Hi, we need a bare frame for a 5-inch FPV quadcopter. It's for the freestyle pilots who come to us with their own motors and electronics. They fly hard, land upside down in gravel, and are tired of losing cameras and stripping the whole craft to change one arm. At the field, an arm should come off with one small hex key and the boards left alone, and the boards should come out with the arms left alone. Think 20 frames a year.

It has to take standard gear, 0.5 kg in all: four motors on a 16 mm circle of M3 screws, 15 N of pull each and 40 g with propeller; 127 mm propellers, 5 mm clear of each other and of anything standing beside them; boards on the 30.5 mm M3 pattern, 18 mm tall; a video unit on 20 mm (M2) or 25.5 mm (M1.6) holes, up to 32.5 x 30.5 x 14.5 or 33.5 x 33.5 x 13 mm; a 19 to 20 mm camera on M2 side screws, with adjustable tilt; an SMA bulkhead antenna; and a six-cell pack on a 16 mm strap, with nothing proud that could dig into it. The bare frame with its screws should weigh 142 g, which is what our flight-time sums assume. It should take 200 N on the top or on any arm tip without staying bent, and no arm should ring below 120 Hz, or the gyro suffers.

We're a small workshop with lathes, mills, a router, a laser, a press brake and plastic printers, and we know outside firms for casting, forging, moulding, heat treatment and coating. Nobody here prints metal, and we can't cut carbon laminate because we have no extraction for the dust.

## Design

**What a crash asks of the frame**

1. *Load cases.* Full thrust is 15 N up on each arm tip, 60 N in all. The 200 N knock is the harder case: on a finished craft of about 0.66 kg it is 200 / (0.66 x 9.81) = 31 g. It sizes the arms, the clamp and whatever guards the boards.

**Guarding the boards while leaving them in reach**

2. *An open lattice cage, not two decks on standoffs.* Two 120 x 40 x 2 mm aluminium decks weigh 54 g and two 45 x 40 mm camera plates add 20 g. That is 74 g before standoffs, video mounts or an antenna bracket. The camera would still sit between bare plates. A one-piece cage of about 72 g with 14 g of cross plates includes all of those and rings the camera with bars. Two hoops run from the front feet round the camera, over the boards and down to the tail. Rails join the feet, and a post props each hoop behind the boards. The open sides let the boards in.

3. *The cage is cast in A356 and sent out for T6.* The knock gives an estimated peak of 100 MPa. Printed nylon fails at about half that. A356 yields at about 90 MPa as cast and 185 MPa in T6, so the temper is required. Milling would start from a block of nearly 1 kg, and a three-axis cutter can't reach the inner sides of the bars. At 20 a year, a burn-out pattern printed for each cage needs no die and allows the undercuts.

**Arms that come off alone**

4. *Four separate arms, not a one-piece cross.* With a single cross, one bent tip scraps all four arms and the whole frame comes apart. Here each arm has two M3 screws, 14.3 and 32 mm from the centre, and slides out along its own line.

5. *The clamp.* From below, the stack is a 2 mm lower plate, the 5 mm arm, the 6 mm cage feet and a 2 mm upper plate. A knock at the motor from below loads the inner screw with 200 x 85.5 / 17.7 = 970 N, and one from above loads the outer screw with 200 x 103.2 / 17.7 = 1,170 N. At 0.8 N m a screw clamps with about 0.8 / (0.2 x 0.003) = 1,330 N, which keeps the joint shut for a knock at the motor. At the arm's very end the outer screw needs about 1,320 N, so there it isn't shown to stay shut.

6. *Nuts that stay put.* Loose nuts would need a second key under the boards, and threads cut in the casting would wear with every arm change. Knurled sleeve nuts pass through the upper plate and press into the cage, so the plate and boards stay on when the screws are out.

7. *Boards that come out alone.* Each board screw rises through a 6 mm hole in the lower plate and a 6.5 mm hole in the arm, and its head seats under the upper plate. It never holds the arm.

**Arm stiffness and weight**

8. *7075-T6, 5 mm thick, pocketed from below.* Carbon laminate is ruled out by the shop. Solid glass-epoxy of the same outline has about half the bending stiffness and would ring near 100 Hz. The two long pockets save (318 + 140) mm² x 4.3 mm x 2.8 g/cm³ = 5.5 g an arm and leave a 0.7 mm skin.

9. *The weakest shank section* is 80 mm out, where the arm is 11.8 mm wide round a 7 mm pocket. The knock at the arm's very end gives 200 x 50.9 x 2.87 / 69 = 423 MPa against a yield of about 500. Round an 8 mm pocket it would reach about 510 MPa, and in a 4 mm arm with the same pockets and skin about 650 MPa. Either arm would stay bent.

10. *Motor spacing.* The diagonal is 235 mm. Neighbouring motors are 166 mm apart, so the propellers clear each other by 39 mm. The tail rails set the limit: the discs pass them at about 7 mm in plan, and at 225 mm that falls below 3 mm.

**Plates, pack and strap**

11. *Both cross plates share one outline in 2 mm 7075-T6.* The lower plate's countersinks are 1.7 mm deep, so 1.5 mm sheet wouldn't hold them. The screw heads lie flush against the pack. The upper plate carries the boards between its inner and outer seats. With 15 N on each lobe, the stress at the board hole is 64 N mm / 4.5 mm³ = 14 MPa.

12. *The strap* loops over the side rails and down between each rail and the plates' hollow waists. That gap is 16.8 mm long.

**Camera, video unit and antenna**

13. *Camera.* Two lugs stand 20.4 mm apart, with 2.4 mm curved slots for the side screws. A 19 mm camera takes a washer each side.

14. *Video unit.* Four pads behind the boards carry both hole patterns under a 34 mm square seat. The unit slides in between the posts from the boards' space, so it goes in before the boards.

15. *Antenna.* The tail ring has a 6.8 mm bore and a hexagon seat that stops the socket from turning. The seat is about 10 mm from a 33.5 mm video unit, so the pigtail must be a right-angle one, no more than 10 mm deep.

16. *Leads.* Motor leads are taped along the arms. There are no clips.

**Making**

- Cage: print the pattern, invest, pour, and send out for T6. Face the soles and drill the holes in one set-up, so that the arms lie in one plane. Tumble.
- Arms: drill, pocket and rout from 5 mm plate, underside up, with the rolling direction along the arm. Tumble and anodise black.
- Plates: drill and rout from 2 mm sheet, and countersink the lower one. Tumble and anodise black.
- Bought: eight M3 x 14 countersunk screws (ISO 10642) and eight M3 knurled sleeve nuts.

**Assembly and service**

1. Bring the upper plate in through the cage's open side and lower it onto the feet.
2. Set the nuts through the plate and draw them home from below with a setting screw.
3. Lay the arms on the soles and the lower plate on the arms.
4. Fit the screws from below with thread locker. The holes let a motor swing about 1 mm each way, so make the four distances between neighbouring motors equal, then tighten crosswise to 0.8 N m.
5. To change an arm, take off the pack, peel the tape off the motor's leads, unscrew the motor and leave it on its leads, then remove the arm's two screws and slide it out.

**Check against the brief**

- Arm and boards each removable alone, arm with one key: met for the frame's own screws, with a 2 mm key. The pack has to come off first, and the owner's motor screws may need another key. M3 button heads (ISO 7380) take the same 2 mm one, so we must tell the owner to fit those.
- Motor, board, video, camera and antenna faces: met, with 3.1 mm holes on a 16 mm circle, 3.2 mm on 30.5 mm, 2.2 mm on 20 mm and 1.8 mm on 25.5 mm, lugs 20.4 mm apart and a 6.8 mm bore. The tallest video unit ends 5 + 14.5 = 19.5 mm above the arms, under a fin at about 20.7 mm. The antenna needs the right-angle pigtail.
- Camera tilt: adjustable by hand. The range with two screws a side is to be tested.
- Camera kept safe in a crash: not shown. The hoops reach about 14 mm ahead of the lugs' centre, and the lens's reach at each tilt must be compared with that before release.
- Propeller clearance of 5 mm: met, 39 mm between discs and about 7 mm to the cage.
- Boards 18 mm tall: met, with at least 20 mm free.
- Strap and flush underside: met, with 0.8 mm to spare on a 16 mm strap.
- 0.5 kg of gear at full thrust: met, 14 MPa in the upper plate and about 24 MPa in the arm shank, against a yield of about 500.
- 200 N on an arm tip: to be tested, at the motor and at the arm's very end. At the motor the sums give about 325 of about 500 MPa in the shank and 1,170 of 1,330 N at the outer screw. At the very end, 13 mm further out, the shank reaches 423 MPa and the screw about 1,320 N, and an arm is estimated to stay bent from about 235 N there. The outer screw's last 10 N hang on an assumed friction, so the clamp must be tested with the knock at the very end too, and the clamping force at 0.8 N m measured on locked screws.
- 200 N on the top: estimated at 100 of 185 MPa, to be tested. It depends on a temper that we neither do nor check ourselves, so the heat treater must send a hardness reading with each batch.
- 120 Hz: to be tested. An estimated lift of 0.41 mm under 15 N gives about 145 Hz with the motor on.
- 142 g: missed. Cage 72, arms 4 x 16, plates 8 + 6 and fasteners 12 make about 162 g. Carbon arms and plates would close the gap if the shop could cut them. A question for the buyer, then: may we buy them in ready cut, with the arm sums done afresh, or can your flight-time sums carry about 162 g?
- 20 a year: met, with no dies or moulds to keep.

The model that follows still has the aluminium weight. I won't release the frame until the tests and the lens comparison listed above are passed and the buyer has answered on the weight.

design.py (build123d, millimetres) builds the pieces and their assembly, and ends with product, the parts list, where each made piece names the folder of its shop programs. Its other words: bodies: what moves as one, the first standing still; joins: how the copies of a body hold; joints: a tree, each at 0 in the pose drawn; after: joints that move first; lifted: off the floor for this move; order: each copy with the way it comes from, and how far; show: about six seconds of the product at work; comes_out: pulls right out; carries: the load of its use; yearly: how many are made in a year; spec: the ratings, loads, sizes and flows of such a product; tools: tool points with their payload.

FILE: design.py
"""Frame of a 5-inch FPV quadcopter: an aluminium lattice cage on four flat arms, clamped between two cross plates.

The frame is sold bare. Motors, boards, camera, antenna and battery are the owner's; the frame gives them their standard faces."""
import functools
import math
from collections import defaultdict

from build123d import *


# Clamp: along each arm an inner screw, a stack hole and an outer screw
ARM_ANGLES = (0, 90, 180, 270)
INNER_SCREW, OUTER_SCREW = 14.3, 32  # from the centre
SCREW_RADII = (INNER_SCREW, OUTER_SCREW)
STACK_PITCH = 30.5  # standard flight controller pattern, 30.5 x 30.5 for M3
STACK_RADIUS = STACK_PITCH / math.sqrt(2)
M3_HOLE = 3.2
LEAD_IN = 0.3  # at the mouths of the screw holes

# Arm
ARM_T = 5
MOTOR_RADIUS = 117.5  # 235 from motor to motor
POINT_GAP, POINT_W = 0.2, 9.6  # the four square points key each other at the centre
SHOULDER_AT, SHOULDER_W, SHOULDER_R = 33, 18.2, 30
NECK_AT, NECK_W, NECK_R = 102, 8.8, 12
MOTOR_PCD, MOTOR_HOLE = 16, 3.1  # standard 16 x 16 motor base, four M3
MOTOR_RELIEF = 7.5  # room for the motor shaft's clip
TIP_SLOT_AT, TIP_SLOT_L = 9.8, 4  # from the motor's axis
LOBE_R, HOLLOW_R = 3.6, 5
STACK_HEAD_HOLE = 6.5  # an M3 stack screw goes through, head and all, to its seat under the upper plate
ARM_SKIN = 0.7
ARM_POCKETS = ((37, 7, 84, 7), (85, 6.4, 111.5, 4.6))  # start, width there, end, width there
ROOT_POCKET_AT, ROOT_POCKET_D = 24, 9
POINT_HOLE_AT, POINT_HOLE = 6.7, 7.4

# Cross plates
PLATE_T = 2
PLATE_LOBE_W, PLATE_WAIST_R = 9.4, 20
STACK_ACCESS_HOLE = 6  # in the lower plate, so that the boards are changed with the arms clamped
PLATE_WINDOW = 18  # lightens the lower plate
# The battery lies on the owner's pad against the flush lower plate. Its strap, a standard one of 15 or 16 mm, loops over both
# side rails and down through the gap between each rail and the plates' waists, which is 16.8 long

# ISO 10642 M3 x 14 countersunk screws, from below, set at 0.8 N m with medium-strength thread locker
SCREW_D, SCREW_L, SCREW_HEAD_D, SCREW_KEY = 3, 14, 6.72, 2
PITCH = 0.5
SUNK_HOLE, COUNTERSINK_D = 3.4, 6.8  # in the lower plate: no head stands proud against the battery
# M3 flat head press-in sleeve nuts with a hexagon socket
NUT_HEAD_D, NUT_HEAD_H, NUT_BEVEL_W, NUT_BEVEL_H, NUT_KEY = 8, 1.8, 1, 0.6, 2.5
SLEEVE_L, PILOT_D, PILOT_L = 5.5, 3.8, 1  # tapped up to the head: the screw engages 4.5 and ends 1 short of it
KNURL_D, KNURL_TEETH = 4.2, 20  # a straight knurl, which keeps the nut from turning or falling when its screw is out
KNURL_HOLE, SLEEVE_HOLE = 4, 4.3  # the knurl bites into the cage and passes the upper plate

# Cage, in its own frame: x toward the nose, y to the left, z = 0 on the arms
CAGE_HEADING = -45
FOOT_H, FOOT_D, FOOT_EDGE_R, BOSS_D = 6, 11, 2, 8
BOSS_XY = INNER_SCREW / math.sqrt(2)
CAST_PLAY = 0.4  # between a cast face and what must fit it
SEAT_H, SEAT_CROWN = 5, 0.5  # room above a seat, and what the seat takes off a foot
ARM_ROOM_W, ARM_ROOM_L = 20, 90  # the cage is flat underneath where it crosses an arm
VIDEO_AT, VIDEO_PAD_H = -41.5, 5
PAD_EDGE_R, PAD_CROWN = 0.7, 0.1
VIDEO_SEAT = 34  # flat at the pads' height, for a standard digital unit of 32.5 x 30.5 x 14.5 or 33.5 x 33.5 x 13
VIDEO_PATTERNS = ((20, 2.2, 7.6), (25.5, 1.8, 6.4))  # standard video unit patterns, for M2 and for the set's M1.6: pitch, hole, pad diameter
VIDEO_HEAD_ROOM = 3.6
CAMERA_W, CAMERA_SCREW_D = 20, 2  # standard micro camera on M2 side screws; one of 19 takes a washer at each side
LUG_Y, LUG_T, LUG_EDGE_R = (CAMERA_W + CAST_PLAY) / 2, 2.5, 0.6
LUG_AT, LUG_L, LUG_H, LUG_RISE = (36.5, 26.8), 20, 12.4, 10
TILT_SLOT, TILT_SLOT_W = ((-5.9, 1.2), (-1.8, 3.6), (2.1, 3)), CAMERA_SCREW_D + CAST_PLAY  # an arc, from the lug's centre; the second lies opposite
CAMERA_HEAD_ROOM = 4.4  # along each slot, for an M2 screw's head
RING_AT, RING_D, RING_L, RING_RISE, RING_EDGE_R = (-69.1, 0, 12), 11.6, 3, 10, 0.4
# Standard SMA bulkhead, 1/4-36, with a hexagon of 8 across flats. Its seat is 11 from the digital unit, which therefore takes
# the right-angle pigtail, up to 10 deep, with the lead turned down between the tail rails
ANTENNA_HOLE = 6.8
ANTENNA_FLATS, ANTENNA_SEAT_H = 8.4, 1  # the hexagon is keyed in the ring, which leaves it a panel of 2

# Knots of the lattice's left half: centre x, y, z; length, width, height; turn to the left, rise. No turn: a crossing.
KNOTS = {
    "front foot": (22.3, 23, 2.6, 6, 10.5, 8, 0, 0),
    "chin": (29.7, 21.8, 3, 4, 6.6, 5.8, -15, 15),
    "nose": (45.6, 14.4, 15.5, 7.5, 5.6, 5.2, -21, 57),
    "brow": (26.4, 17.7, 41.1, 5, 6.4, 6.4, -12, -22),
    "temple": (13, 19.4, 45.1, 5.5, 6.8, 6.4, -1, -11),
    "ridge": (-4, 17.1, 46.3, 9, 6.6, 6.2, 13, 5),
    "crown": (-26.7, 10.5, 41.7, 5, 5.6, 5.4, 19, 17),
    "nape": (-52, 3.2, 29, 12, 3, 5.2, 0, 32),
    "tail": (-51, 0, 26.8, 12, 2.6, 9.5, 0, 32),
    "heel": (-30.5, 23.2, 2.7, 4.5, 7, 7, 8, 6),
    "rear foot": (-22, 23, 2.6, 6, 10.5, 8, 0, 0),
    "rail fork": (13.3, 23.8, 2.6, 3, 6, 6, 0, 0),
    "cheek": (26.7, 15, 7.7, 5, 3.6, 4.2, 0, 44),
    "shoulder": (-26.5, 14, 34.5, 3.5, 4.6, 4.4, -23, 86),
    "cross": (18, 0, 45.3, 6, 5.5, 2.6, None, -16),
    "fork": (8.7, 6.5, 43.7, 3, 3.3, 3, 56, 15),
    "spine front": (0.5, 0, 40.2, 4, 5, 4.6, 0, 21),
    "spine rear": (-15.5, 0, 34.5, 7, 5.5, 5, 0, 20),
    "keel": (-26.5, 0, 29, 4, 4.5, 5.5, 0, 26),
    "bridge": (-29, 0, 42, 4, 3, 3.8, 0, -5),
    "front boss": (BOSS_XY, BOSS_XY, 3.2, 4, 4, 3.6, 0, 0),
    "rear boss": (-BOSS_XY, BOSS_XY, 3.2, 4, 4, 3.6, 0, 0),
    "front tie": (BOSS_XY, 0, 3.4, 3.2, 3, 3.2, 0, 0),  # under the upper plate
    "rear tie": (-BOSS_XY, 0, 3.4, 3.2, 3, 3.2, 0, 0),
}
# Bars: from a knot's side, through sections (x, y, z, diameter; or x, y, z, width, height), to another knot's side
HOOP = (
    (("front foot", "fore"), ("chin", "aft")),
    (("chin", "fore"), (38.4, 19, 6.7, 4.8), ("nose", "aft")),
    (("nose", "fore"), (48.8, 12.7, 24.6, 5.2), (43.8, 13, 32, 5.4), (35.8, 15, 37.1, 6), ("brow", "fore")),
    (("brow", "aft"), ("temple", "fore")),
    (("temple", "aft"), ("ridge", "fore")),
    (("ridge", "aft"), (-16, 14, 44.4, 5.8), ("crown", "fore")),
    (("crown", "aft"), (-38.5, 5.7, 36.7, 5.2), ("nape", "fore")),
    (("nape", "in"), ("tail", "out")),
)
RAILS = (
    (("nape", "aft"), (-64.5, 3.6, 21, 5.2), (-68.7, 6.5, 12.5, 5.6), (-65, 10, 5, 6.5), (-55, 14.5, 1, 6.7), (-41, 20, 1.7, 6.7), ("heel", "aft")),
    (("heel", "fore"), ("rear foot", "aft")),
    (("rear foot", "fore"), (-14, 23.8, 2.6, 6), (0, 23.8, 2.6, 6), ("rail fork", "aft")),
    (("rail fork", "fore"), ("front foot", "aft")),
)
CHEEK = (
    (("chin", "in"), ("cheek", "out")),
    (("cheek", "fore"), (33.3, 13.5, 13.3, 3.4), (39.5, 13, 17, 3.8, 6), ("nose", "top")),
)
POST = (  # the knees stand clear of the video seat's whole width; the unit passes between them from the stack's room
    (("heel", "top"), (-30.7, 22.3, 11, 5.3), (-27.9, 19.7, 18, 5, 5.2), (-27.4, 19.4, 22.3, 5, 5.2), (-26.7, 16.7, 26, 4, 4.6), ("shoulder", "aft")),
    (("shoulder", "fore"), ("crown", "under")),
    (("shoulder", "in"), (-26.5, 6.5, 31.7, 3), ("keel", "out")),
)
ROOF = (
    (("cross", "fore"), (21, 4.2, 43.8, 2.6), (25, 11.2, 42.8, 2.7), ("brow", "in")),
    (("cross", "out"), (13.8, 3.4, 45.2, 2.3), ("fork", "in")),
    (("fork", "fore"), (12.5, 13, 46, 3.6), ("temple", "in")),
    (("spine front", "out"), (5.3, 3.8, 41.8, 3.4), ("fork", "aft")),
    (("spine rear", "fore"), (-6.5, 0, 38, 5.2), ("spine front", "aft")),
    (("spine rear", "out"), (-11.5, 7, 37.8, 3.6), (-4.5, 12.5, 40, 4.8), ("ridge", "under")),
    (("keel", "fore"), ("spine rear", "aft")),
    (("tail", "fore"), (-40.5, 0, 26, 5, 10), (-33.5, 0, 26, 4.5, 7), ("keel", "aft")),
    (("bridge", "out"), (-28.2, 4.5, 42.2, 4.4), ("crown", "in")),
    (("bridge", "fore"), (-22, 0, 38.3, 3), ("spine rear", "top")),
)
BRACES = (  # they pass beside the stack screws' heads
    (("cheek", "aft"), (22.5, 13.7, 4, 3), (18, 10, 3, 3), ("front boss", "fore")),
    (("rail fork", "in"), (10.6, 17.6, 3, 2.8), ("front boss", "out")),
    (("heel", "in"), (-27.5, 15, 2.6, 4.6), (-19, 10, 3.2, 3.2), ("rear boss", "aft")),
    (("front boss", "in"), ("front tie", "out")),
    (("rear boss", "in"), ("rear tie", "out")),
)
# Swellings that lie on the lattice, each a short bar between two knots of its own
SWELLING_KNOTS = {
    "skid rear": (-37.3, 6.4, 39.2, 2, 4.5, 4, 19, 35),
    "skid front": (-9, 15.6, 45.8, 2, 4, 4, 16, 0),
    "cap rear": (-67.3, 0, 16.8, 2, 7, 3.5, 0, 68),
    "cap front": (-55.5, 0, 27.5, 2, 9, 5, 0, 35),
    "web foot": (38, 13.3, 15.2, 1.5, 2.4, 10, -10, 100),
    "web head": (35, 13.7, 35.3, 1.5, 2.6, 4, 20, 145),
    "fin rear": (-57, 0, 23.2, 2, 3, 5, 0, 0),
    "fin front": (-40, 0, 25.2, 2, 3, 6, 0, 0),
    "temple strut": (11.3, 11, 45.2, 1, 2, 2, 62, 15),
    "temple collar": (13.3, 18, 46.1, 1, 6, 4.4, 80, 0),
    "brow strut": (23.7, 9, 43.1, 1, 1.6, 1.6, 60, -10),
    "brow collar": (26.4, 15.8, 42, 1, 5.4, 3.6, 70, -20),
}
SWELLINGS = (
    (("skid rear", "fore"), (-31.5, 8.6, 43, 5.5), (-24.5, 11.3, 45.3, 5.5), (-16, 13.4, 45.7, 5), ("skid front", "aft")),  # skid on the crown
    (("cap rear", "fore"), (-62.5, 0, 23, 9, 5.5), ("cap front", "aft")),  # cap over the antenna ring
    (("web foot", "fore"), (41.3, 12.4, 18.6, 3, 9.5), (40.5, 11.9, 22, 3, 12), (43.5, 11.9, 25.5, 2.8, 6.5), (40.5, 12.5, 31.7, 3, 5.5), ("web head", "aft")),  # web behind the camera lug
    (("fin rear", "fore"), (-47, 0, 24.2, 3.4, 7), ("fin front", "aft")),  # straight fin under the keel
    (("temple strut", "fore"), (12.9, 15.3, 46.4, 7.2, 5.4), ("temple collar", "aft")),  # collars where the front struts meet the hoop
    (("brow strut", "fore"), (25.6, 13.4, 42.7, 5.8, 4.8), ("brow collar", "aft")),
)

# Heights in the product: it stands on the lower plate
SCREW_Z = (COUNTERSINK_D - SCREW_HEAD_D) / 2
ARM_Z = PLATE_T
CAGE_Z = ARM_Z + ARM_T
UPPER_PLATE_Z = CAGE_Z + FOOT_H
NUT_Z = UPPER_PLATE_Z + PLATE_T

ON_FLOOR, UNDER = (Align.CENTER, Align.CENTER, Align.MIN), (Align.CENTER, Align.CENTER, Align.MAX)
SQUARE = ((1, 1), (-1, 1), (-1, -1), (1, -1))
SIDES = {"fore": (0, 1), "aft": (0, -1), "out": (1, 1), "in": (1, -1), "top": (2, 1), "under": (2, -1)}
SWELL = 1.076  # a square section this much wider than a bar rounds off to the bar's diameter


def around(radius, start=0):
    """A point on each of the four arms' lines."""
    return [(radius * math.cos(math.radians(start + a)), radius * math.sin(math.radians(start + a))) for a in ARM_ANGLES]


SCREW_SPOTS = [spot for radius in SCREW_RADII for spot in around(radius)]
CAGE_SCREW_SPOTS = [spot for radius in SCREW_RADII for spot in around(radius, -CAGE_HEADING)]


def video_holes(pitch):
    return [(VIDEO_AT + p * pitch / 2, q * pitch / 2) for p, q in SQUARE]


def knot_side(knot, side):
    """The four corners of one side of a knot's box. A crossing's box stands diagonally."""
    x, y, z, length, width, height, turn, rise = knot
    axis, sign = SIDES[side]
    corners = []
    for p, q in SQUARE[::sign]:
        a, b, c = ((sign, p, q), (q, sign, p), (p, q, sign))[axis]
        if turn is None:
            corner = Vector((a - b) * length / 4, (a + b) * width / 4, c * height * SWELL / 2)
        else:
            corner = Vector(a * length / 2, b * width * SWELL / 2, c * height * SWELL / 2).rotate(Axis.Z, turn)
        corners.append(Vector(x, y, z) + corner.rotate(Axis.Y, -rise))
    return corners


def bar_sides(first, sections, last):
    """The four-cornered sides of a bar that runs from one knot's side through square sections to another's."""
    centres = [sum(first, Vector()) / 4, *(Vector(s[:3]) for s in sections), sum(last, Vector()) / 4]
    across = Vector(0, 1, 0) if abs((centres[-1] - centres[0]).normalized().Y) < 0.8 else Vector(1, 0, 0)
    rings = []
    for section, before, at, after in zip(sections, centres, centres[1:], centres[2:]):
        way = ((at - before).normalized() + (after - at).normalized()).normalized()
        u = (across - way * across.dot(way)).normalized()
        rings.append([at + (u * p * section[3] + way.cross(u) * q * section[-1]) * SWELL / 2 for p, q in SQUARE])
    for ring in (*rings, last[::-1]):
        ring = min((ring[k:] + ring[:k] for k in range(4)), key=lambda r: sum((a - b).length ** 2 for a, b in zip(r, first)))
        yield from ([first[k - 1], first[k], ring[k], ring[k - 1]] for k in range(4))
        first = ring


def lattice(knots, bars):
    """Knots and bars, with their mirror images, as smooth solids in which every bar blends into its knots.

    This is box modelling: each side of the boxy net becomes one bicubic patch of its Catmull-Clark surface.
    """
    def both_hands(quads):
        spots = [tuple((round(p.X, 4), round(p.Y * hand, 4), round(p.Z, 4)) for p in quad[::hand]) for quad in quads for hand in (1, -1)]
        return {frozenset(quad): quad for quad in spots}

    ends = [[knot_side(knots[name], side) for name, side in (bar[0], bar[-1])] for bar in bars]
    boxes = [knot_side(knot, side) for knot in knots.values() for side in SIDES]
    tubes = [quad for bar, (first, last) in zip(bars, ends) for quad in bar_sides(first, bar[1:-1], last)]
    opened = both_hands([side for pair in ends for side in pair])
    net = [quad for key, quad in both_hands(boxes + tubes).items() if key not in opened]

    fans = defaultdict(list)  # each corner of the net, with the sides that meet there
    for quad in net:
        for k in range(4):
            fans[quad[k]].append(quad[k:] + quad[:k])

    def pole(corner, *toward):
        """The patches' control point at a corner, next to it along an edge, or next to it inside a side."""
        n = len(fans[corner])
        inner = [(Vector(a) * n + (Vector(b) + Vector(d)) * 2 + Vector(c)) / (n + 5) for a, b, c, d in fans[corner] if set(toward) <= {b, d}]
        return sum(inner, Vector()) / len(inner)

    patches = [
        Face.make_bezier_surface([
            [pole(a), pole(a, d), pole(d, a), pole(d)],
            [pole(a, b), pole(a, b, d), pole(d, a, c), pole(d, c)],
            [pole(b, a), pole(b, a, c), pole(c, b, d), pole(c, d)],
            [pole(b), pole(b, c), pole(c, b), pole(c)],
        ])
        for a, b, c, d in net
    ]
    return [Solid(Shell(group)) for group in Face.sew_faces(patches)]


@functools.cache
def cross_outline(play=0):
    """Four round-ended lobes with hollow waists."""
    width = PLATE_LOBE_W + 2 * play
    with BuildSketch() as outline:
        SlotCenterToCenter(2 * OUTER_SCREW, width)
        SlotCenterToCenter(2 * OUTER_SCREW, width, rotation=90)
        fillet(outline.vertices().sort_by_distance((0, 0))[:4], PLATE_WAIST_R - play)
    return outline.sketch


@functools.cache
def arm_outline():
    """The arm from its point at the frame's centre to the five lobes of the motor pad."""
    lobe = MOTOR_PCD / 2 / math.sqrt(2)
    neck, first_lobe = Vector(NECK_AT, NECK_W / 2), Vector(MOTOR_RADIUS - lobe, lobe)
    reach = first_lobe - neck
    flare = neck + reach.normalized().rotate(Axis.Z, math.degrees(math.asin(LOBE_R / reach.length))) * math.sqrt(reach.length**2 - LOBE_R**2)
    lobes = [(MOTOR_RADIUS + p * lobe, q * lobe) for p, q in SQUARE] + [(MOTOR_RADIUS + TIP_SLOT_AT, 0)]
    half = [(POINT_GAP + POINT_W / 2, POINT_W / 2), (SHOULDER_AT, SHOULDER_W / 2), (neck.X, neck.Y), (flare.X, flare.Y), lobes[1], lobes[0]]
    with BuildSketch() as outline:
        Polygon((POINT_GAP, 0), *[(x, -y) for x, y in half], lobes[-1], *half[::-1], align=None)
        with Locations(*lobes):
            Circle(LOBE_R)
        for at, radius in ((SHOULDER_AT, SHOULDER_R), (NECK_AT, NECK_R)):
            fillet(outline.vertices().filter_by_position(Axis.X, at - 0.1, at + 0.1), radius)
    with BuildSketch() as rounded:
        add(outline.sketch)
        offset(amount=HOLLOW_R)
        offset(amount=-HOLLOW_R)
    return rounded.sketch


def drop_outline(first, first_d, second, second_d):
    """Two circles on the x axis, joined by their tangents."""
    lean = math.asin((first_d - second_d) / 2 / (second - first))
    half = [(at + d / 2 * math.sin(lean), d / 2 * math.cos(lean)) for at, d in ((first, first_d), (second, second_d))]
    with BuildSketch() as outline:
        Polygon(*[(x, -y) for x, y in half], *half[::-1], align=None)
        for at, d in ((first, first_d), (second, second_d)):
            with Locations((at, 0)):
                Circle(d / 2)
    return outline.sketch


def arm_pockets():
    return [drop_outline(start + start_w / 2, start_w, end - end_w / 2, end_w) for start, start_w, end, end_w in ARM_POCKETS]


def make_arm():
    with BuildPart() as arm:
        extrude(arm_outline(), ARM_T)
        with Locations(*[(radius, 0) for radius in SCREW_RADII]):
            Hole(M3_HOLE / 2)
        chamfer(arm.edges().filter_by(GeomType.CIRCLE).filter_by(lambda e: e.is_closed).group_by(Axis.Z)[0], LEAD_IN)
        with Locations((STACK_RADIUS, 0)):
            Hole(STACK_HEAD_HOLE / 2)
        with Locations((MOTOR_RADIUS, 0)):
            Hole(MOTOR_RELIEF / 2)
            with PolarLocations(MOTOR_PCD / 2, 4, 45):
                Hole(MOTOR_HOLE / 2)
        with BuildSketch():
            with Locations((MOTOR_RADIUS + TIP_SLOT_AT, 0)):
                SlotOverall(TIP_SLOT_L, MOTOR_HOLE)
            with Locations((POINT_HOLE_AT, 0)):
                Circle(POINT_HOLE / 2)
        extrude(amount=ARM_T, mode=Mode.SUBTRACT)
        with BuildSketch():
            add(arm_pockets())
            with Locations((ROOT_POCKET_AT, 0)):
                Circle(ROOT_POCKET_D / 2)
        extrude(amount=ARM_T - ARM_SKIN, mode=Mode.SUBTRACT)
    return arm.part


def cross_plate(screw_hole, mouth, stack_hole):
    with BuildPart() as plate:
        extrude(cross_outline(), PLATE_T)
        with Locations(*[(*spot, PLATE_T) for spot in SCREW_SPOTS]):
            CounterSinkHole(screw_hole / 2, mouth / 2, counter_sink_angle=90)
        with Locations(*around(STACK_RADIUS)):
            Hole(stack_hole / 2)
    return plate.part


def make_upper_plate():
    return cross_plate(SLEEVE_HOLE, SLEEVE_HOLE + 2 * LEAD_IN, M3_HOLE)


def make_lower_plate():
    with BuildPart() as plate:
        add(cross_plate(SUNK_HOLE, COUNTERSINK_D, STACK_ACCESS_HOLE))
        Hole(PLATE_WINDOW / 2)
    return plate.part


def feet(stock):
    """A round foot at each outer screw and a boss at each inner one; the upper plate's seat takes off their crowns."""
    with BuildPart() as bosses:
        with Locations(*[(*spot, -stock) for spot in around(OUTER_SCREW, 45)]):
            Cylinder(FOOT_D / 2, FOOT_H + SEAT_CROWN + stock, align=ON_FLOOR)
        fillet(bosses.edges().group_by(Axis.Z)[-1], FOOT_EDGE_R)
        with Locations(*[(*spot, -stock) for spot in around(INNER_SCREW, 45)]):
            Cylinder(BOSS_D / 2, FOOT_H + SEAT_CROWN + stock, align=ON_FLOOR)
    return bosses.part


def camera_lug():
    """The left lug, a flat oval."""
    with BuildPart() as lug:
        with BuildSketch(Plane.XZ.offset(-LUG_Y)):
            with Locations(LUG_AT):
                Ellipse(LUG_L / 2, LUG_H / 2, rotation=LUG_RISE)
        extrude(amount=-LUG_T)
        fillet(lug.faces().filter_by(Axis.Y).edges(), LUG_EDGE_R)
    return lug.part


def tilt_slots(width):
    """Two arcs about the lug's centre, in which the camera's side screws are set."""
    with BuildSketch() as slots:
        with Locations(LUG_AT):
            for turn in (LUG_RISE, LUG_RISE + 180):
                SlotArc(Edge.make_three_point_arc(*TILT_SLOT), width, rotation=turn)
    return slots.sketch


def video_pads():
    """Four drop-shaped pads, each with a place in both video patterns; the unit's seat takes off their crowns."""
    (near, _, near_d), (far, _, far_d) = VIDEO_PATTERNS
    pad = drop_outline(near / math.sqrt(2), near_d, far / math.sqrt(2), far_d)
    with BuildPart() as pads:
        with BuildSketch():
            with Locations((VIDEO_AT, 0)), PolarLocations(0, 4, 45):
                add(pad)
        extrude(amount=VIDEO_PAD_H + PAD_CROWN)
        fillet(pads.edges().group_by(Axis.Z)[-1], PAD_EDGE_R)
    return pads.part


def antenna_ring():
    with BuildPart() as ring:
        Cylinder(RING_D / 2, RING_L)
        fillet(ring.edges().filter_by(GeomType.CIRCLE), RING_EDGE_R)
    return ring.part


def cage_blank(stock=0):
    """The cage without its drilled holes, with so much stock under its feet."""
    ring_plane = Plane(RING_AT, x_dir=(0, 1, 0), z_dir=Vector(-1, 0, 0).rotate(Axis.Y, RING_RISE))
    with BuildPart() as cage:
        add(lattice(KNOTS, HOOP + RAILS + CHEEK + POST + ROOF + BRACES))
        add(lattice(SWELLING_KNOTS, SWELLINGS))
        add(feet(stock))
        # camera lugs, kept clear for the screw heads, and their tilt slots
        with BuildSketch(Plane.XZ):
            add(tilt_slots(CAMERA_HEAD_ROOM))
        extrude(amount=CAMERA_W, both=True, mode=Mode.SUBTRACT)
        add([lug := camera_lug(), lug.mirror(Plane.XZ)])
        with BuildSketch(Plane.XZ):
            add(tilt_slots(TILT_SLOT_W))
        extrude(amount=CAMERA_W, both=True, mode=Mode.SUBTRACT)
        # antenna ring, with the seat for the socket's hexagon on its inner side
        with Locations(ring_plane):
            add(antenna_ring())
            Cylinder(ANTENNA_HOLE / 2, 3 * RING_L, mode=Mode.SUBTRACT)
        with BuildSketch(ring_plane.offset(ANTENNA_SEAT_H - RING_L / 2)):
            RegularPolygon(ANTENNA_FLATS / 2, 6, major_radius=False)
        extrude(amount=-2 * RING_L, mode=Mode.SUBTRACT)
        # pads and seat of the video unit
        add(video_pads())
        with Locations((VIDEO_AT, 0, VIDEO_PAD_H)):
            Box(VIDEO_SEAT, VIDEO_SEAT, SEAT_H, align=ON_FLOOR, mode=Mode.SUBTRACT)
        # seat of the upper plate
        with BuildSketch(Plane.XY.offset(FOOT_H)):
            add(cross_outline(CAST_PLAY), rotation=45)
        extrude(amount=SEAT_H, mode=Mode.SUBTRACT)
        # lead-ins for the sleeve nuts
        with Locations(*[(*spot, FOOT_H) for spot in CAGE_SCREW_SPOTS]):
            Cone(KNURL_HOLE / 2 - LEAD_IN, KNURL_HOLE / 2 + LEAD_IN, 2 * LEAD_IN, align=UNDER, mode=Mode.SUBTRACT)
        # soles
        with BuildSketch(Plane.XY.offset(-stock)):
            Rectangle(ARM_ROOM_L, ARM_ROOM_W, rotation=45)
            Rectangle(ARM_ROOM_L, ARM_ROOM_W, rotation=-45)
        extrude(amount=-ARM_T, mode=Mode.SUBTRACT)
        # room for screw heads where the tail rails pass under the rear pads
        with Locations(*video_holes(VIDEO_PATTERNS[1][0])[1:3]):
            Cylinder(VIDEO_HEAD_ROOM / 2, ARM_T, align=UNDER, mode=Mode.SUBTRACT)
    return cage.part


def make_cage():
    with BuildPart() as cage:
        add(cage_blank())
        with Locations(Plane.XY.rotated((180, 0, 0))), Locations(*CAGE_SCREW_SPOTS):
            CounterSinkHole(KNURL_HOLE / 2, KNURL_HOLE / 2 + LEAD_IN, FOOT_H + 1, 90)
        for pitch, hole, _ in VIDEO_PATTERNS:
            with Locations(*[(*spot, VIDEO_PAD_H / 2) for spot in video_holes(pitch)]):
                Cylinder(hole / 2, 2 * VIDEO_PAD_H + 2, mode=Mode.SUBTRACT)
    return cage.part


def make_screw():
    with BuildPart() as screw:
        with BuildSketch(Plane.XZ):
            head, shank = SCREW_HEAD_D / 2, SCREW_D / 2
            Polygon((0, 0), (0, -SCREW_L), (shank - LEAD_IN, -SCREW_L), (shank, LEAD_IN - SCREW_L), (shank, shank - head), (head, 0), align=None)
        revolve(axis=Axis.Z)
        with BuildSketch():
            RegularPolygon(SCREW_KEY / 2, 6, major_radius=False)
        extrude(amount=-1.1, mode=Mode.SUBTRACT)
    return screw.part


def make_sleeve_nut():
    with BuildPart() as nut:
        with BuildSketch(Plane.XZ):
            head, sleeve = NUT_HEAD_D / 2, PILOT_D / 2
            Polygon((0, 0), (SCREW_D / 2, 0), (SCREW_D / 2, -SLEEVE_L), (sleeve - 0.2, -SLEEVE_L), (sleeve, 0.2 - SLEEVE_L),
                    (sleeve, 0), (head, 0), (head, NUT_HEAD_H - NUT_BEVEL_H), (head - NUT_BEVEL_W, NUT_HEAD_H), (0, NUT_HEAD_H), align=None)
        revolve(axis=Axis.Z)
        with BuildSketch():
            with PolarLocations(PILOT_D / 2, KNURL_TEETH):
                RegularPolygon((KNURL_D - PILOT_D) / 2, 4)
        extrude(amount=PILOT_L - SLEEVE_L)
        with BuildSketch(Plane.XY.offset(NUT_HEAD_H)):
            RegularPolygon(NUT_KEY / 2, 6, major_radius=False)
        extrude(amount=-NUT_HEAD_H, mode=Mode.SUBTRACT)
    return nut.part


if __name__ == "__main__":
    arm, screw, sleeve_nut = make_arm(), make_screw(), make_sleeve_nut()
    assembly = Compound(children=[
        Location((0, 0, CAGE_Z), (0, 0, CAGE_HEADING)) * make_cage(),  # Cage-1
        *[Location((0, 0, ARM_Z), (0, 0, angle)) * arm for angle in ARM_ANGLES],  # Arm
        Location((0, 0, UPPER_PLATE_Z)) * make_upper_plate(),  # Upper plate-1
        Location((0, 0, ARM_Z), (180, 0, 0)) * make_lower_plate(),  # Lower plate-1
        *[Location((*spot, NUT_Z)) * sleeve_nut for spot in SCREW_SPOTS],  # Sleeve nut
        *[Location((*spot, SCREW_Z), (180, 0, 0)) * screw for spot in SCREW_SPOTS],  # Screw
    ])

NUTS, SCREWS = ([f"{name}-{k}" for k in range(1, 9)] for name in ("Sleeve nut", "Screw"))
ARMS = [f"Arm-{k}" for k in range(1, 5)]
PLATE_STOCK = {"material": "aluminium 7075-T6", "finish": "#1c1c1d matt anodised"}
NOSE, LEFT = (Vector(1, 0, 0).rotate(Axis.Z, CAGE_HEADING + turn) for turn in (0, 90))
UNSCREWED = 360 * SCREW_L / PITCH
ARM_OUT = 50
THRUST, PAYLOAD = 15, 0.5  # newtons from each 2207 motor; kilograms of motors, boards, camera and battery
KNOCK = 200  # newtons on the crown or on one arm's tip: the finished craft coming down at 30 g

product = {
    "name": "FPV quadcopter frame with aluminium lattice cage",
    "yearly": 20,
    "pieces": {
        # The knock gives it up to 100 MPa, against a yield of 185 in the T6 temper that the casting is sent out for.
        "Cage": {"folder": "cage", "material": "aluminium A356", "finish": "#b6b5ae matt aluminium"},
        "Arm": {"folder": "arm", **PLATE_STOCK},
        "Upper plate": {"folder": "upper_plate", **PLATE_STOCK},
        "Lower plate": {"folder": "lower_plate", **PLATE_STOCK},
        "Sleeve nut": {"bought": "knurled press-in sleeve nut M3, flat head with hexagon socket, class 8", "material": "steel", "finish": "blackened steel",
                       "threads": [{"male": False, "d": SCREW_D, "pitch": PITCH, "from": [0, 0, -SLEEVE_L], "to": [0, 0, 0]}]},
        "Screw": {"bought": f"ISO10642 M{SCREW_D}x{SCREW_L}"},
    },
    # Nothing on the bare frame is driven. What a hand does with it is to change an arm: two screws out, and the arm slides from the clamp.
    "bodies": {"frame": [], "arm": ["Arm-3"], "inner screw": ["Screw-3"], "outer screw": ["Screw-7"]},
    "joins": [[nut, "Cage-1", "press"] for nut in NUTS],
    "joints": [
        *[{"name": name, "type": "screw", "on": "frame", "moves": name, "at": [-radius, 0, SCREW_Z], "axis": [0, 0, -1], "pitch": PITCH,
           "range": [0, UNSCREWED], "comes_out": True, "lifted": True} for name, radius in zip(("inner screw", "outer screw"), SCREW_RADII)],
        {"name": "arm change", "type": "slide", "on": "frame", "moves": "arm", "at": [-STACK_RADIUS, 0, ARM_Z + ARM_T / 2], "axis": [-1, 0, 0],
         "range": [0, ARM_OUT], "comes_out": True, "lifted": True, "after": {"inner screw": UNSCREWED, "outer screw": UNSCREWED}},
    ],
    "order": [
        {"put": ["Cage-1"]},
        {"put": ["Upper plate-1"], "path": [[0, 0, 4], list(NOSE * 3), [0, 0, 5], list(LEFT * 70)]},  # in through the cage's open side
        # Each nut is set on its pilot from the side, then drawn home from below by a setting screw against the sole
        *[{"put": [nut], "path": [[0, 0, SLEEVE_L + 0.5], list(Vector(*spot, 0).dot(NOSE) * -0.5 * NOSE), list(LEFT * math.copysign(50, Vector(*spot, 0).dot(LEFT)))]}
          for nut, spot in zip(NUTS, SCREW_SPOTS)],
        *[{"put": [arm], "from": [0, 0, -1], "travel": 20} for arm in ARMS],
        {"put": ["Lower plate-1"], "from": [0, 0, -1], "travel": 20},
        {"put": SCREWS, "from": [0, 0, -1], "travel": 20},  # the knurls hold the nuts, so a straight driver does it alone
    ],
    "show": [
        {"move": {"inner screw": UNSCREWED, "outer screw": UNSCREWED}, "seconds": 1.5},
        {"move": {"arm change": ARM_OUT}, "seconds": 1.5},
        {"move": {"arm change": 0}, "seconds": 1.5},
        {"move": {"inner screw": 0, "outer screw": 0}, "seconds": 1.5},
    ],
    "tools": [{"on": "Upper plate-1", "at": [0, 0, NUT_Z], "payload_kg": PAYLOAD}],
    "carries": [{"on": ["Upper plate-1"], "newtons": 4 * THRUST}, {"on": ["Cage-1"], "newtons": KNOCK}],
    "spec": {
        "grams": 142,
        "mates": [["Arm-1", f"PCD {MOTOR_PCD}"], ["Upper plate-1", f"holes {STACK_PITCH}"], *[["Cage-1", f"holes {pitch}"] for pitch, _, _ in VIDEO_PATTERNS]],
        "loads": [*[{"on": arm, "newtons": THRUST, "way": [0, 0, 1], "at": [*spot, CAGE_Z]} for arm, spot in zip(ARMS, around(MOTOR_RADIUS))],
                  {"on": "Arm-1", "newtons": KNOCK, "way": [0, 0, 1], "at": [MOTOR_RADIUS, 0, ARM_Z]}],
    },
}
